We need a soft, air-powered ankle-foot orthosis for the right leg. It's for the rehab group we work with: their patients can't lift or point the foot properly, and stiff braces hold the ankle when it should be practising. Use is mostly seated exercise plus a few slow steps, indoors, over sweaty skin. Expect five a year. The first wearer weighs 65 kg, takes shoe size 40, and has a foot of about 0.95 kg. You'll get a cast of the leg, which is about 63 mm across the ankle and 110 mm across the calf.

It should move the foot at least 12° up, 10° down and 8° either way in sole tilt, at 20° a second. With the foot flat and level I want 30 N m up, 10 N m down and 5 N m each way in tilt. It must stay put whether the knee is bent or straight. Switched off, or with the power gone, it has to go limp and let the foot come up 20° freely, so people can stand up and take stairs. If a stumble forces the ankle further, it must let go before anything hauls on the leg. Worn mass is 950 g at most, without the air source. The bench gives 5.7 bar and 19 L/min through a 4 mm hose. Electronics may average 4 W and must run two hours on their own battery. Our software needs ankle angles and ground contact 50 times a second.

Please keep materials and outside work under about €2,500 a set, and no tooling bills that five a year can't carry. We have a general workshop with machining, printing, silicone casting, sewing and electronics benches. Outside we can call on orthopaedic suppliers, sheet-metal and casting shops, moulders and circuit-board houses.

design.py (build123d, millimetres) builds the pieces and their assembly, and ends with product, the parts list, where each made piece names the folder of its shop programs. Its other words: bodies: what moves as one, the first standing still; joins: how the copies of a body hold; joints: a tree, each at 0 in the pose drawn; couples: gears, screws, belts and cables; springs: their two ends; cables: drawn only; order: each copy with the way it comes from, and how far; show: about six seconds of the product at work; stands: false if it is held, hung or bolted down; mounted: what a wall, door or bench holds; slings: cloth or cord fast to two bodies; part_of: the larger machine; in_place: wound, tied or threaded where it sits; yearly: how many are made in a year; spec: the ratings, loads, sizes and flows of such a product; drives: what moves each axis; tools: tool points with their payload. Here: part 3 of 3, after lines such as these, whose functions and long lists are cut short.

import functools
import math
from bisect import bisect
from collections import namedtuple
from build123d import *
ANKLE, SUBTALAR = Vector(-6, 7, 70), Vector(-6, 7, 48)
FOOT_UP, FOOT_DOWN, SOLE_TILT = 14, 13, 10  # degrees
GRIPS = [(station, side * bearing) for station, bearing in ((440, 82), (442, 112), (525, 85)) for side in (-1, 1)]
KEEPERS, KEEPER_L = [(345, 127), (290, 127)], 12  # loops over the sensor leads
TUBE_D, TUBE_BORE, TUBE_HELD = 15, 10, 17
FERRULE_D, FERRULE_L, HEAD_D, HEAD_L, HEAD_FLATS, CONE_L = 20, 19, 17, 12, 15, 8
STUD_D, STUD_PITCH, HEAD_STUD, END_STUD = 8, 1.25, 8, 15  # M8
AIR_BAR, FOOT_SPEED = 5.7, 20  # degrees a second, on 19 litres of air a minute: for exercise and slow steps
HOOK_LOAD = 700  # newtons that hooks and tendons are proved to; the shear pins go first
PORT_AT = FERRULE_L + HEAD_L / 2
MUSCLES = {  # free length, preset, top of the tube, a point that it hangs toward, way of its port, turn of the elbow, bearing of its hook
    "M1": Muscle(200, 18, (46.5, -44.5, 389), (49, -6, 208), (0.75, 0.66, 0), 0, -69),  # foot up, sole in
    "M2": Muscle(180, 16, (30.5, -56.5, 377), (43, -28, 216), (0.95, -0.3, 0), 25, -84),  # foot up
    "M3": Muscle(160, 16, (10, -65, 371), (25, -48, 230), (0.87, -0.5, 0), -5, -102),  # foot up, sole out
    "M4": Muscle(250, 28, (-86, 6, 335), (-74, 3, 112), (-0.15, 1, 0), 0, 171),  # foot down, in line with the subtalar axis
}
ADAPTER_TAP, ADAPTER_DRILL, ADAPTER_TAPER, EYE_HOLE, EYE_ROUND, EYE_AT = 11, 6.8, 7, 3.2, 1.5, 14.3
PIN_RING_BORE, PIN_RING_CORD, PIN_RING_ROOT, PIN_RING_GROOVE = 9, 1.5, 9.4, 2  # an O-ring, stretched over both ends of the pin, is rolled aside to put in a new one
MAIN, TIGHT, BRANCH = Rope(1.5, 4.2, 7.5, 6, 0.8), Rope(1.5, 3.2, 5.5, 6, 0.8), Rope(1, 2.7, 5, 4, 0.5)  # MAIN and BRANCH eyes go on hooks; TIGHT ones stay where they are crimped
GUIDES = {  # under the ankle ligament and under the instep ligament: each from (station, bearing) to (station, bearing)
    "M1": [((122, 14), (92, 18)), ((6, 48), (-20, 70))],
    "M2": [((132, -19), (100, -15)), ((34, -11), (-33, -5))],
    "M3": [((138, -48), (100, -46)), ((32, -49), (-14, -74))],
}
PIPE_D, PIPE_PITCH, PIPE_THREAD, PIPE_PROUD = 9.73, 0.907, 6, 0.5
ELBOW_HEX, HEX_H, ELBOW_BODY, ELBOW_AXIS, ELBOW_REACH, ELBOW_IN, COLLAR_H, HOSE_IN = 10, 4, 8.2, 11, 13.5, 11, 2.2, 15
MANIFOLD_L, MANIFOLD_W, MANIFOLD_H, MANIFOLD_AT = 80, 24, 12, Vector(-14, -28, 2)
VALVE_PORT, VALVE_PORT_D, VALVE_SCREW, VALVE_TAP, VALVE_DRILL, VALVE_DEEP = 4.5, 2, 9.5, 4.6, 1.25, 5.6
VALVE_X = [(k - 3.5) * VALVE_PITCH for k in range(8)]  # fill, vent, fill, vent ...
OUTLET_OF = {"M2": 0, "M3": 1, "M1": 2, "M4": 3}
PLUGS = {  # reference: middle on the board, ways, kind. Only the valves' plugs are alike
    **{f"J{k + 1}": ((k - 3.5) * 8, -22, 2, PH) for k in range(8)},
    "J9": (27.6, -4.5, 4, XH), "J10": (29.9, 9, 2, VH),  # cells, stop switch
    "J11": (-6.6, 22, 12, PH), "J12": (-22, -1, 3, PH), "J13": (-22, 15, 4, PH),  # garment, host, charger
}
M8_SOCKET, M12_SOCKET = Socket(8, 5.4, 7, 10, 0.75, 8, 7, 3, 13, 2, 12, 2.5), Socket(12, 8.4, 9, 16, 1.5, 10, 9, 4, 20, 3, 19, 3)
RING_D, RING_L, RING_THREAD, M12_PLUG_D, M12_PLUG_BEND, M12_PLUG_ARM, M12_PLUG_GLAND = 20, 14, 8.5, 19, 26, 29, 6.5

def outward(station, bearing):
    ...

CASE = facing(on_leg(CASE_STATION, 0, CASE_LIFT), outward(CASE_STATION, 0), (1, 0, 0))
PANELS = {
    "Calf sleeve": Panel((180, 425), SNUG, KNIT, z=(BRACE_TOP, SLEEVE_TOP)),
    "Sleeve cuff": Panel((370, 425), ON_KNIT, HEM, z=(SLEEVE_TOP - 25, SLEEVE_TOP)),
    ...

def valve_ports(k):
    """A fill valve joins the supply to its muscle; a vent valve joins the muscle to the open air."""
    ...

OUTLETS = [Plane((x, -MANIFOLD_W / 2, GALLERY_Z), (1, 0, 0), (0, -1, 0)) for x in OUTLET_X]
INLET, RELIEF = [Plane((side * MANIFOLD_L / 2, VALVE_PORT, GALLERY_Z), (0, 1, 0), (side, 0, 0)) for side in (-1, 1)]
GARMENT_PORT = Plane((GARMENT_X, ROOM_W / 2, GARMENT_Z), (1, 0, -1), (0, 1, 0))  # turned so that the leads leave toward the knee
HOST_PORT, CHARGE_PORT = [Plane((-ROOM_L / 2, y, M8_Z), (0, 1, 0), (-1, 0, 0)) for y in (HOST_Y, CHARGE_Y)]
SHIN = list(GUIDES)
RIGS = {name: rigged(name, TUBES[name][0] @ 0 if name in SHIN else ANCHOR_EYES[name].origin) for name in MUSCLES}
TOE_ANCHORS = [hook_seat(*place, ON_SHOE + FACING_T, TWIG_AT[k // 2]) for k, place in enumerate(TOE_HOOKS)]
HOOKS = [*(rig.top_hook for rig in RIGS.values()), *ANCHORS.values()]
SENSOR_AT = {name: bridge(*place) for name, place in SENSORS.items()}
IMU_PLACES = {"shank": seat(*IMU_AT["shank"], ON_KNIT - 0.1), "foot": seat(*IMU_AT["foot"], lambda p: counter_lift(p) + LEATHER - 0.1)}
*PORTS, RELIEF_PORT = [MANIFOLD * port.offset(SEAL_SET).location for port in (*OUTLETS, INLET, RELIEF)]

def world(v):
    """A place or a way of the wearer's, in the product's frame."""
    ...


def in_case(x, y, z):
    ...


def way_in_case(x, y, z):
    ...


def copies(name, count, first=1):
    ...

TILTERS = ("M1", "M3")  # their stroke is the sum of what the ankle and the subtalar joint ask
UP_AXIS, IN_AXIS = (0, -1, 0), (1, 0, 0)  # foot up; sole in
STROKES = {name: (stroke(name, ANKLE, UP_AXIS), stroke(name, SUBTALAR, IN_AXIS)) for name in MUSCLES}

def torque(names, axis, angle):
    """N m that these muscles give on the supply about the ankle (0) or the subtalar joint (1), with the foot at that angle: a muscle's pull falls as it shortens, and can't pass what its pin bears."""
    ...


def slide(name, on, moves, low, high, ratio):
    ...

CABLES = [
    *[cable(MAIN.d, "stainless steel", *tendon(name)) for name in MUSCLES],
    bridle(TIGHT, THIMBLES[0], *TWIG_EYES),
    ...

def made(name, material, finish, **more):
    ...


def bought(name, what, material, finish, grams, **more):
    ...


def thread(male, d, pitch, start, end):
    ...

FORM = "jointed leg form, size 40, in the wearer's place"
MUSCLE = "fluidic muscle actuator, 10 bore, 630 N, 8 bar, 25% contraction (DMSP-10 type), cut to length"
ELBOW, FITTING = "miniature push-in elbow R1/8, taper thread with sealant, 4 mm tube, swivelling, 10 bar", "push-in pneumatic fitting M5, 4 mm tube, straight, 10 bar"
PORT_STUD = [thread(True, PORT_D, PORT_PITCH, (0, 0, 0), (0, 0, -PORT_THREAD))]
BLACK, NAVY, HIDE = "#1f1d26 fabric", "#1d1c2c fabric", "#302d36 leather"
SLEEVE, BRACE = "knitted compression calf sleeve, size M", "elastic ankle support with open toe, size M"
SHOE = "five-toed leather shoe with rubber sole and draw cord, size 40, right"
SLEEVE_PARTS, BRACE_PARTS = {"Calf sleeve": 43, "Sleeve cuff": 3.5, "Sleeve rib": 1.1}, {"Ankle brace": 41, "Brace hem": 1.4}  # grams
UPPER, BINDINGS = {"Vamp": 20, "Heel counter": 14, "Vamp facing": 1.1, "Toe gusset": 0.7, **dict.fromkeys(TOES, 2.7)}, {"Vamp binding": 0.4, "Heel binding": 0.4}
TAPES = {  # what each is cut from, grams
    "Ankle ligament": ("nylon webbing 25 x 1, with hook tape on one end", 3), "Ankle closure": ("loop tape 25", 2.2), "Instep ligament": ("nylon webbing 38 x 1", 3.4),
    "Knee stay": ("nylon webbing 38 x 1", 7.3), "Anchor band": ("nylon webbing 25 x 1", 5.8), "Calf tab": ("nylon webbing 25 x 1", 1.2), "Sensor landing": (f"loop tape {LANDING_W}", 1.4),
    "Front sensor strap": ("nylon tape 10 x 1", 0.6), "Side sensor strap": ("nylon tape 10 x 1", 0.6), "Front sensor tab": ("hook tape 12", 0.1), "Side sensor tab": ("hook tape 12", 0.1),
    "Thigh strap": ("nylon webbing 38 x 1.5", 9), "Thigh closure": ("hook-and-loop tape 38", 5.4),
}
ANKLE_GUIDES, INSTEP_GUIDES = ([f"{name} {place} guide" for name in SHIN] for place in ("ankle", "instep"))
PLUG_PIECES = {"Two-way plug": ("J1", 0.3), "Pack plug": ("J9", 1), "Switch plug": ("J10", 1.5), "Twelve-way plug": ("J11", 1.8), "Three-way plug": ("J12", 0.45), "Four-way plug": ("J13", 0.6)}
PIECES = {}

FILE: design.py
for entry in [
    *[bought(name, FORM, "foam", "#e8ab8c plastic", grams, prop=True) for name, grams in (("Leg form", 500), ("Talus form", 25), ("Foot form", 110))],
    *[bought(name, SLEEVE, "fabric", BLACK, grams) for name, grams in SLEEVE_PARTS.items()],
    *[bought(name, BRACE, "fabric", "#6c6770 fabric" if name == "Brace hem" else BLACK, grams) for name, grams in BRACE_PARTS.items()],
    *[bought(name, SHOE, "leather", HIDE, grams) for name, grams in UPPER.items()], *[bought(name, SHOE, "fabric", "#3c3942 fabric", grams) for name, grams in BINDINGS.items()],
    bought("Outsole", SHOE, "rubber", "#232127 rubber", 42), bought("Heel pull", SHOE, "TPE", "black plastic", 1.5),
    *[bought(name, f"{tape}, cut to length", "fabric", BLACK, grams) for name, (tape, grams) in TAPES.items()],
    *[made(name, "fabric", NAVY) for name in ("Knee cuff", "Calf stay", "Knee strap", "Strap tongue")],  # faced neoprene; sailcloth; webbing padded with neoprene; loop cloth
    *[made(name, "felt", "#26242a felt") for name in ("Insole", "Buttress", "Calf pad")], *[made(name, "fabric", BLACK) for name in ("Sensor pocket", "Lead keeper")],
    made("Grip pad", "silicone", "grey silicone"),
    bought("Muscle head", MUSCLE, "aluminium", "aluminium", 20, threads=[thread(True, STUD_D, STUD_PITCH, (0, 0, FERRULE_L + HEAD_L), (0, 0, FERRULE_L + HEAD_L + HEAD_STUD)),
                                                                          thread(False, PIPE_D, PIPE_PITCH, (HEAD_FLATS / 2, 0, PORT_AT), (0.5, 0, PORT_AT))]),
    bought("Muscle end", MUSCLE, "aluminium", "aluminium", 19, threads=[thread(True, STUD_D, STUD_PITCH, (0, 0, FERRULE_L + CONE_L), (0, 0, FERRULE_L + CONE_L + END_STUD))]),
    *[bought(f"{name} tube", MUSCLE, "rubber CR", "#26242c rubber", round(0.125 * (muscle.length + 2 * TUBE_HELD))) for name, muscle in MUSCLES.items()],
    *[made(name, "stainless steel 303", "stainless steel") for name in ("Cable adapter", "Shear bush")],
    made("Shear fork", "aluminium 7075-T6", "aluminium"), made("Shear pin", "aluminium 5052-H32", "aluminium"),
    {"Pin ring": {"bought": f"ORING {PIN_RING_BORE}x{PIN_RING_CORD}"}},
    bought("Elbow stud", ELBOW, "brass", "nickel", 5.5, threads=[thread(True, PIPE_D, PIPE_PITCH, (0, 0, 0), (0, 0, -PIPE_THREAD))]),
    bought("Elbow body", ELBOW, "pbt", "#3a3a42 plastic", 1.2), bought("Elbow collar", ELBOW, "pom", "light grey plastic", 0.14),
    bought("Fitting body", FITTING, "brass", "nickel", 7.6, threads=PORT_STUD), bought("Fitting collar", FITTING, "pom", "black plastic", 0.14),
    bought("Relief valve", "miniature relief valve M5, opens at 7 bar", "brass", "brass", 5, threads=PORT_STUD),
    bought("Sealing ring", "nitrile sealing washer for M5 fittings, 5 x 7.8 x 0.6", "rubber NBR", "black rubber", 0.02),
    *[made(name, "stainless steel 303", "blackened steel") for name in ("Anchor hook", "Toe hook")], made("Fork thimble", "phosphor bronze", "bronze"),
    *[bought(name, f"stainless wire rope 7x7, {rope.d} mm, {use}", "stainless steel 316", "stainless steel", grams, flexible=True) for name, rope, use, grams in (
        ("Hanger", MAIN, "82 long", 0.7), ("Tendon eye", MAIN, "a tendon's end on a hook", 0.4), ("Tight eye", TIGHT, "a tendon's or bridle's end", 0.3), ("Branch eye", BRANCH, "a bridle's end", 0.12))],
    *[bought(name, f"oval copper crimp sleeve for {rope.d} mm wire rope", "copper", "copper", grams) for name, rope, grams in (("Tendon sleeve", MAIN, 0.35), ("Branch sleeve", BRANCH, 0.1))],
    *[bought(name, "PTFE tube 3 x 2, cut to length", "PTFE", "white plastic", 0.4, flexible=True) for name in ANKLE_GUIDES + INSTEP_GUIDES],
    *[bought(name, "bonded nylon sewing thread, Tex 70, as whip stitches", "nylon fabric thread", BLACK, 0.03, flexible=True) for name in ("Anchor stitching", "Toe stitching")],
    made("Sensor body", "silicone", "#2a2830 silicone"), made("Sensor cover", "silicone", "#2a2830 silicone"),
    bought("Sensor metal", "liquid gallium-indium eutectic (EGaIn)", "liquid gallium-indium", "silver", 0.9, flexible=True),  # a liquid
    bought("Force sensor", "force-sensing resistor, 13 mm, printed film", "PET", "dark grey plastic", 0.2, flexible=True),
    made("Inertial board", "FR4", "green"), made("Control board", "FR4", "green"),
    made("Case", "PA12", "#2b2b30 plastic"), made("Lid", "PA12", "#2b2b30 plastic"),
    made("Manifold", "aluminium 6061-T6", "aluminium"), made("Valve gasket", "rubber NBR", "black rubber"), made("Valve plate", "stainless steel 304", "stainless steel"),
    *[bought(name, f"miniature solenoid valve 2/2, 8 mm, manifold mount, {state} at rest, 12 V 0.5 W, 7 bar", "pbt", "light grey plastic", 4.5) for name, state in (("Fill valve", "closed"), ("Vent valve", "open"))],
    *[bought(name, f"JST {PLUGS[reference][3].family} socket and plug, {PLUGS[reference][2]} ways", "PA6", "white plastic", grams) for name, (reference, grams) in PLUG_PIECES.items()],
    *[bought(name, f"circular connector {kind}, panel, rear mount, {rating}", "brass", "nickel", grams,
             threads=[thread(True, socket.thread, socket.pitch, (0, 0, 0), (0, 0, socket.face)), thread(False, socket.mate, 1, (0, 0, socket.face - socket.deep), (0, 0, socket.face))])
      for name, socket, kind, rating, grams in (("Garment socket", M12_SOCKET, "M12 A, 12 pins", "30 V, 1.5 A", 20.7), ("Host socket", M8_SOCKET, "M8 A, 3 pins", "60 V, 3 A", 5.7), ("Charge socket", M8_SOCKET, "M8 A, 4 pins", "30 V, 3 A", 5.8))],
    *[bought(name, f"panel nut M{socket.thread} x {socket.pitch}", "brass", "nickel", grams, threads=[thread(False, socket.thread, socket.pitch, (0, 0, 0), (0, 0, socket.nut_t))])
      for name, socket, grams in (("Large socket nut", M12_SOCKET, 2.8), ("Small socket nut", M8_SOCKET, 1))],
    bought("Garment plug", "circular cable plug M12 A, 12 pins, angled, 30 V, 1.5 A", "pa66", "black plastic", 23, threads=[thread(True, M12_SOCKET.mate, 1, (0, 0, 0), (0, 0, RING_THREAD))]),
    bought("Light pipe", "panel light pipe, 3 x 25", "PC", "clear", 0.2),
    bought("Cell", "lithium polymer pouch cell 503450, 3.7 V, 1000 mAh, with protection board and thermistor", "foil pouch, lithium polymer", "silver foil", 18),
    bought("Cell tape", "double-sided foam tape, 0.5 mm", "foam", "white", 0.1), bought("Pack tape", "stretch-release foam tape with a pull tab, 0.5 mm", "foam", "white", 0.2),
    {"Stop switch": {"bought": "SWITCH rocker", "finish": "red plastic"}, "Insert": {"bought": "INSERT M3x4"}, "Case screw": {"bought": "ISO7380 M3x6"},
     "Valve screw": {"bought": "ISO4762 M1.6x16"}, "Lock nut": {"bought": "ISO4035 M8", "finish": "blackened steel"}, "Board screw": {"bought": "TAPPING 2.2x6.5"}},
]:
    PIECES |= entry
PIECES["Cable adapter"]["threads"] = PIECES["Shear fork"]["threads"] = [thread(False, STUD_D, STUD_PITCH, (0, 0, 0), (0, 0, ADAPTER_TAP))]


def one(*names):
    return [f"{name}-1" for name in names]


def pairs(these, those, how):
    return [[a, b, how] for a, b in zip(these, those)]


def each(these, that, how):
    return [[a, that, how] for a in these]


def put(names, way, travel):
    return {"put": names, "from": world(way), "travel": travel}


def apart(names, ways, travel):
    return [put([name], way, travel) for name, way in zip(names, ways)]


def laid(how, *names):
    return [{"put": [name], "in_place": how} for name in names]


SEAMS = [
    ("Brace hem", "Calf sleeve"), ("Sensor landing", "Calf sleeve"),
    ("Ankle ligament", "Ankle brace"), ("Instep ligament", "Ankle brace"), ("Instep ligament", "Heel counter"),
    ("Front sensor strap", "Instep ligament"), ("Side sensor strap", "Heel counter"), ("Insole", "Vamp"), ("Anchor band", "Vamp"), ("Anchor band", "Heel counter"),
    ("Knee stay", "Knee cuff"), ("Calf stay", "Knee cuff"), ("Strap tongue", "Knee strap"),
    ("Calf stay", "Knee stay"), ("Calf tab", "Calf stay"),  # lapped and box-stitched
    ("Knee strap", "Calf stay"), ("Ankle closure", "Ankle ligament"), ("Thigh closure", "Thigh strap"),  # each is sewn at one end and closes with hook and loop at the other
    ("Front sensor tab", "Sensor landing"), ("Side sensor tab", "Sensor landing"),  # hook and loop
]
CASE_UP, VALVES_ALL = CASE.z_dir, copies("Fill valve", 4) + copies("Vent valve", 4)
PLUGS_ALL = copies("Two-way plug", len(VALVE_X)) + one(*list(PLUG_PIECES)[1:])
SOCKETS = {"Garment socket-1": GARMENT_PORT, "Host socket-1": HOST_PORT, "Charge socket-1": CHARGE_PORT}
CELL_TAPES = one("Pack tape") + copies("Cell tape", 2)
PORT_WAYS = [way_in_case(*port.z_dir) for port in (*OUTLETS, INLET)]
HOOKS_ALL, STITCHES = (copies(f"Anchor {part}", 7) + copies(f"Toe {part}", 4) for part in ("hook", "stitching"))


def air(start, end):
    return {"of": "air", "bar": AIR_BAR, "in": world(start), "out": world(end), "bore": VALVE_PORT_D}


def in_valve(port):
    return in_case(*(MANIFOLD_AT + (*port, MANIFOLD_H + 2)))


def in_fitting(port):
    return in_case(*(port * Pos(0, 0, HEX_H)).position)


FLOWS = [*[air(in_fitting(PORTS[-1]), in_valve(valve_ports(2 * k)[1])) for k in OUTLET_OF.values()], *[air(in_valve(valve_ports(2 * k)[0]), in_fitting(PORTS[k])) for k in OUTLET_OF.values()],
         *[air(rig.elbow.from_local_coords((ELBOW_REACH - 3, 0, ELBOW_AXIS)), rig.head.offset(-10).origin) for rig in RIGS.values()]]


def muscle_steps(k, name):
    rig = RIGS[name]
    steps = [{"put": [f"Muscle head-{k}", f"{name} tube-1", f"Muscle end-{k}"]}, put([f"Cable adapter-{k}"], rig.axis, 10), put([f"Lock nut-{k}"], -rig.axis, 15), put([f"Shear fork-{k}"], -rig.axis, 10),
             put([f"Shear bush-{k}"], -rig.axis, 10), put([f"Shear pin-{k}"], rig.fork.x_dir, 12), *laid("opened", f"Pin ring-{k}"),
             put([f"Elbow {part}-{k}" for part in ("stud", "body", "collar")], rig.elbow.z_dir, 8)]
    return [{"group": name, "steps": steps}, put([f"@{name}"], Vector(*MUSCLES[name].top[:2], 0).normalized(), 60)]


product = {
    "name": "Soft pneumatic ankle-foot orthosis",
    "yearly": 5,  # a laboratory device
    "part_of": "wearer's right leg",
    "pieces": PIECES,
    "bodies": {
        "shank": one("Leg form"),
        "talus": one("Talus form"),
        "foot": [*one("Foot form", "Instep ligament", "Insole", "Anchor band", *UPPER, *BINDINGS, "Outsole", "Heel pull"),
                 *copies("Anchor hook", 3, 5), *copies("Toe hook", 4), *copies("Tight eye", 3, 5), *copies("Tendon eye", 3), *copies("Tendon sleeve", 6, 5), *copies("Fork thimble", 3), *copies("Branch eye", 4), *copies("Branch sleeve", 4),
                 *one(*INSTEP_GUIDES), *copies("Anchor stitching", 3, 5), *copies("Toe stitching", 4), *copies("Force sensor", 4), "Inertial board-2", "Sensor pocket-2"],
        **{f"{name} tube": one(f"{name} tube") for name in TILTERS},
        **{f"{name} end": [f"{part}-{k}" for part in ("Muscle end", "Lock nut", "Shear fork", "Shear bush", "Shear pin", "Pin ring", "Tight eye", "Tendon sleeve")] for k, name in enumerate(MUSCLES, 1)},
    },
    "joins": [
        *each(one("Calf sleeve", "Ankle brace", "Knee cuff", "Thigh strap"), "Leg form-1", "clamp"), ["Ankle brace-1", "Foot form-1", "clamp"],  # they grip by their own stretch
        *[[*one(a, b), "sew"] for a, b in SEAMS],
        *each(copies("Grip pad", len(GRIPS)), "Knee cuff-1", "sew"), ["Buttress-1", "Knee strap-1", "glue"], ["Calf pad-1", "Calf tab-1", "glue"],
        *pairs(STITCHES, HOOKS_ALL, "tie"), *pairs(STITCHES, one(*["Knee strap"] * 3, "Calf tab", "Vamp", "Vamp", "Heel counter", *["Vamp facing"] * 4), "sew"),  # on through the webbing behind
        *each(one(*ANKLE_GUIDES), "Ankle ligament-1", "sew"), *each(one(*INSTEP_GUIDES), "Instep ligament-1", "sew"),
        *pairs(copies("Hanger", 4), copies("Anchor hook", 4), "linked"), *pairs(copies("Hanger", 4), copies("Cable adapter", 4), "linked"),
        *pairs(copies("Tight eye", 7), copies("Shear bush", 4) + copies("Fork thimble", 3), "linked"),
        *pairs(copies("Tight eye", 4), copies("Shear fork", 4), "linked"),  # the fork and its pin are a shackle through the eye
        *pairs(copies("Tendon eye", 3), copies("Anchor hook", 3, 5), "linked"), *pairs(copies("Branch eye", 4), copies("Toe hook", 4), "linked"),
        *pairs(copies("Tendon sleeve", 18), copies("Tight eye", 7) + copies("Tendon eye", 3) + 2 * copies("Hanger", 4), "crimp"), *pairs(copies("Branch sleeve", 4), copies("Branch eye", 4), "crimp"),
        *pairs(copies("Sensor cover", 2), copies("Sensor body", 2), "glue"),  # with liquid silicone
        # A sensor's ends are bonded to tab and strap with silicone adhesive
        *pairs(copies("Sensor body", 2), one("Front sensor tab", "Side sensor tab"), "sew"), *pairs(copies("Sensor body", 2), one("Front sensor strap", "Side sensor strap"), "sew"),
        *each(copies("Force sensor", 4), "Insole-1", "glue"),
        *pairs(copies("Sensor pocket", 2), one("Calf sleeve", "Heel counter"), "sew"), *each(copies("Lead keeper", len(KEEPERS)), "Calf sleeve-1", "sew"),
        *pairs(copies("Inertial board", 2), one("Calf sleeve", "Heel counter"), "glue"),  # double-sided tape
        ["Thigh strap-1", "Case-1", "tie"],  # it runs through the slots of the skids
        *each(copies("Insert", 4), "Case-1", "press"),  # knurled, and melted in
        ["Stop switch-1", "Case-1", "snap"], ["Light pipe-1", "Lid-1", "glue"],
        # The upper adapters and the screws in the manifold go in with medium threadlocker
        *each(PLUGS_ALL, "Control board-1", "solder"),
        *pairs(CELL_TAPES, ["Case-1", *copies("Cell", 2)], "glue"), *pairs(CELL_TAPES, copies("Cell", 3), "glue"),
    ],
    "joints": [  # the two hinges are the wearer's; each slide is a muscle shortening; "tilt" adds the subtalar joint's share to M1 and M3
        {"name": "ankle", "type": "hinge", "on": "shank", "moves": "talus", "at": world(ANKLE), "axis": world(UP_AXIS), "range": [-FOOT_DOWN, FOOT_UP]},
        {"name": "subtalar", "type": "hinge", "on": "talus", "moves": "foot", "at": world(SUBTALAR), "axis": world(IN_AXIS), "range": [-SOLE_TILT, SOLE_TILT]},
        *[slide(name, "shank", f"{name} tube" if name in TILTERS else f"{name} end", -FOOT_DOWN, FOOT_UP, STROKES[name][0]) for name in MUSCLES],
        *[slide(f"{name} tilt", f"{name} tube", f"{name} end", -SOLE_TILT, SOLE_TILT, STROKES[name][1]) for name in TILTERS],
    ],
    "couples": [*[{"follows": name, "drive": "ankle", "ratio": STROKES[name][0], "cable": True} for name in MUSCLES],
                *[{"follows": f"{name} tilt", "drive": "subtalar", "ratio": STROKES[name][1], "cable": True} for name in TILTERS]],
    # Rated: on the supply with the foot level. Peak: at the end of the range where the pull begins, and the muscles are longest, up to what the pins bear; their own limit of 630 N is never reached.
    # The ankle's figures are M1 to M3 together lifting the foot; M4 alone points it down, with 12 and 22 N m. The subtalar's are M1's; M3 turns the sole out with 6 and 8. Each names one muscle
    "drives": [
        {"joint": "ankle", "by": ["Muscle head-2", "Muscle end-2"], "rated": torque(SHIN, 0, 0), "peak": torque(SHIN, 0, -FOOT_DOWN), "speed": FOOT_SPEED},
        {"joint": "subtalar", "by": ["Muscle head-1", "Muscle end-1"], "rated": torque(["M1"], 1, 0), "peak": torque(["M1"], 1, -SOLE_TILT), "speed": FOOT_SPEED, "with": "ankle"},
    ],
    "tools": [{"on": "Vamp-1", "at": world((50, 0, 30)), "payload_kg": 0.95}],  # the wearer's foot
    "springs": [{"copy": f"{name} tube-1", "from": ["shank", world(rig.head.offset(TUBE_HELD).origin)], "to": [f"{name} end", world(rig.tube.origin)]} for name, rig in RIGS.items()],
    "slings": [[name, "shank", "foot"] for name in one("Ankle brace", "Front sensor strap", "Side sensor strap")],
    "cables": CABLES,
    # To put it on: open the ankle closure and the knee strap, pull on the knee brace and the boot, close both, hook on the muscles, draw up the sensors, and plug in the case.
    # The tendons are crimped to the wearer's leg after a proof pull; the lock nuts then set each so that it is just taut at the far end of the range, and M4's with the foot 25 degrees up.
    "order": [
        {"put": one("Leg form", "Talus form", "Foot form")},
        *[{"put": one(*parts), "in_place": "opened"} for parts in (SLEEVE_PARTS, BRACE_PARTS)],
        *apart(copies("Grip pad", len(GRIPS)), [outward(*place) for place in GRIPS], 10),
        *laid("wound", *one("Knee cuff", "Knee stay", "Calf stay", "Calf tab")), put(one("Calf pad"), (-1, 0, 0), 15), put(one("Buttress"), PANELS["Buttress"].frame.x_dir, 30),
        *laid("wound", *one("Knee strap", "Strap tongue", "Side sensor strap", "Sensor landing", "Front sensor tab", "Side sensor tab")),
        *apart(one(*ANKLE_GUIDES, *INSTEP_GUIDES), [outward(*GUIDES[name][k][k]) for k in (0, 1) for name in SHIN], 10),
        *laid("wound", *one("Instep ligament", "Front sensor strap", "Ankle ligament", "Ankle closure")),
        *[step for k, place in enumerate(SENSOR_AT.values(), 1) for step in (
            {"group": f"sensor {k}", "steps": [{"put": [f"Sensor body-{k}"]}, put([f"Sensor cover-{k}"], place.z_dir, 10), *laid("poured", f"Sensor metal-{k}")]}, put([f"@sensor {k}"], place.z_dir, 10))],
        put(one("Insole"), (0, 0, -1), 20), put(copies("Force sensor", 4), (0, 0, -1), 10),
        *laid("opened", "Anchor band-1"), {"put": one(*UPPER, *BINDINGS, "Outsole", "Heel pull"), "in_place": "opened"},
        *[put([f"{name}-{k}"], place.z_dir, 15) for k, place in enumerate(IMU_PLACES.values(), 1) for name in ("Inertial board", "Sensor pocket")],
        *apart(HOOKS_ALL, [place.z_dir for place in HOOKS + TOE_ANCHORS], 10), *laid("wound", *STITCHES),
        *[step for k, name in enumerate(MUSCLES, 1) for step in muscle_steps(k, name)],
        *laid("threaded", *copies("Hanger", 4), *copies("Tight eye", 7), *copies("Fork thimble", 3), *copies("Tendon eye", 3), *copies("Branch eye", 4), *copies("Tendon sleeve", 18), *copies("Branch sleeve", 4)),
        {"group": "valve block", "steps": [{"put": one("Manifold")}, *apart(["Valve gasket-1", "Valve plate-1", "Valve gasket-2"], [CASE_UP] * 3, 10), put(VALVES_ALL, CASE_UP, 20), put(copies("Valve screw", 16), CASE_UP, 20),
                                           put(["Sealing ring-6"], CASE.x_dir, 10), put(one("Relief valve"), CASE.x_dir, 10)]},
        {"group": "board", "steps": [{"put": one("Control board")}, put(PLUGS_ALL, CASE_UP, 10)]},
        {"group": "case", "steps": [
            {"put": one("Case")}, put(copies("Insert", 4), CASE_UP, 10), put(["@valve block"], CASE_UP, 40), put(copies("Case screw", 2, 5), -CASE_UP, 15),
            *apart(copies("Sealing ring", 5), PORT_WAYS, 20), *[put([f"Fitting body-{k}", f"Fitting collar-{k}"], way, 20) for k, way in enumerate(PORT_WAYS, 1)],
            put(["@board"], CASE_UP, 40), put(copies("Board screw", 4), CASE_UP, 35), *[put([name], CASE_UP, 35) for pair in zip(CELL_TAPES, copies("Cell", 3)) for name in pair],
            *[{"put": [name], "path": [world(way_in_case(*-port.z_dir) * 10.5), world(CASE_UP * 30)]} for name, port in SOCKETS.items()],
            *apart(one("Large socket nut") + copies("Small socket nut", 2), [way_in_case(*port.z_dir) for port in SOCKETS.values()], 10),
            put(one("Stop switch"), CASE.x_dir, 25), put(one("Lid"), CASE_UP, 10), put(copies("Case screw", 4), CASE_UP, 10), put(one("Light pipe"), CASE_UP, 30)]},
        put(["@case"], CASE_UP, 40), *laid("threaded", "Thigh strap-1"), *laid("wound", "Thigh closure-1"), put(one("Garment plug"), way_in_case(*GARMENT_PORT.z_dir), 15),
        *apart(copies("Lead keeper", len(KEEPERS)), [outward(*place) for place in KEEPERS], 10),
    ],
    "show": [
        {"move": {"ankle": -FOOT_DOWN}, "seconds": 0.7}, {"move": {"ankle": FOOT_UP}, "seconds": 1.4},
        {"move": {"ankle": 0, "subtalar": SOLE_TILT}, "seconds": 0.8}, {"move": {"subtalar": -SOLE_TILT}, "seconds": 1},
        {"move": {"ankle": -FOOT_DOWN, "subtalar": 0}, "seconds": 0.8}, {"move": {"ankle": FOOT_UP}, "seconds": 1.4}, {"move": {"ankle": 0}, "seconds": 0.7},
    ],
    "stands": False,
    "mounted": one("Leg form"),
    "spec": {"grams": 950, "volts": 11.1, "watts": 4, "run_hours": 2, "flows": FLOWS,
             "loads": [{"in": "Manifold-1", "bar": 7}, *[{"on": f"Anchor hook-{k}", "newtons": HOOK_LOAD, "way": world(HOOKS[k - 1].x_dir)} for k in (2, 4)],
                       {"on": "Toe hook-1", "newtons": round(HOOK_LOAD / 3), "way": world(TOE_ANCHORS[0].x_dir)}]},
}
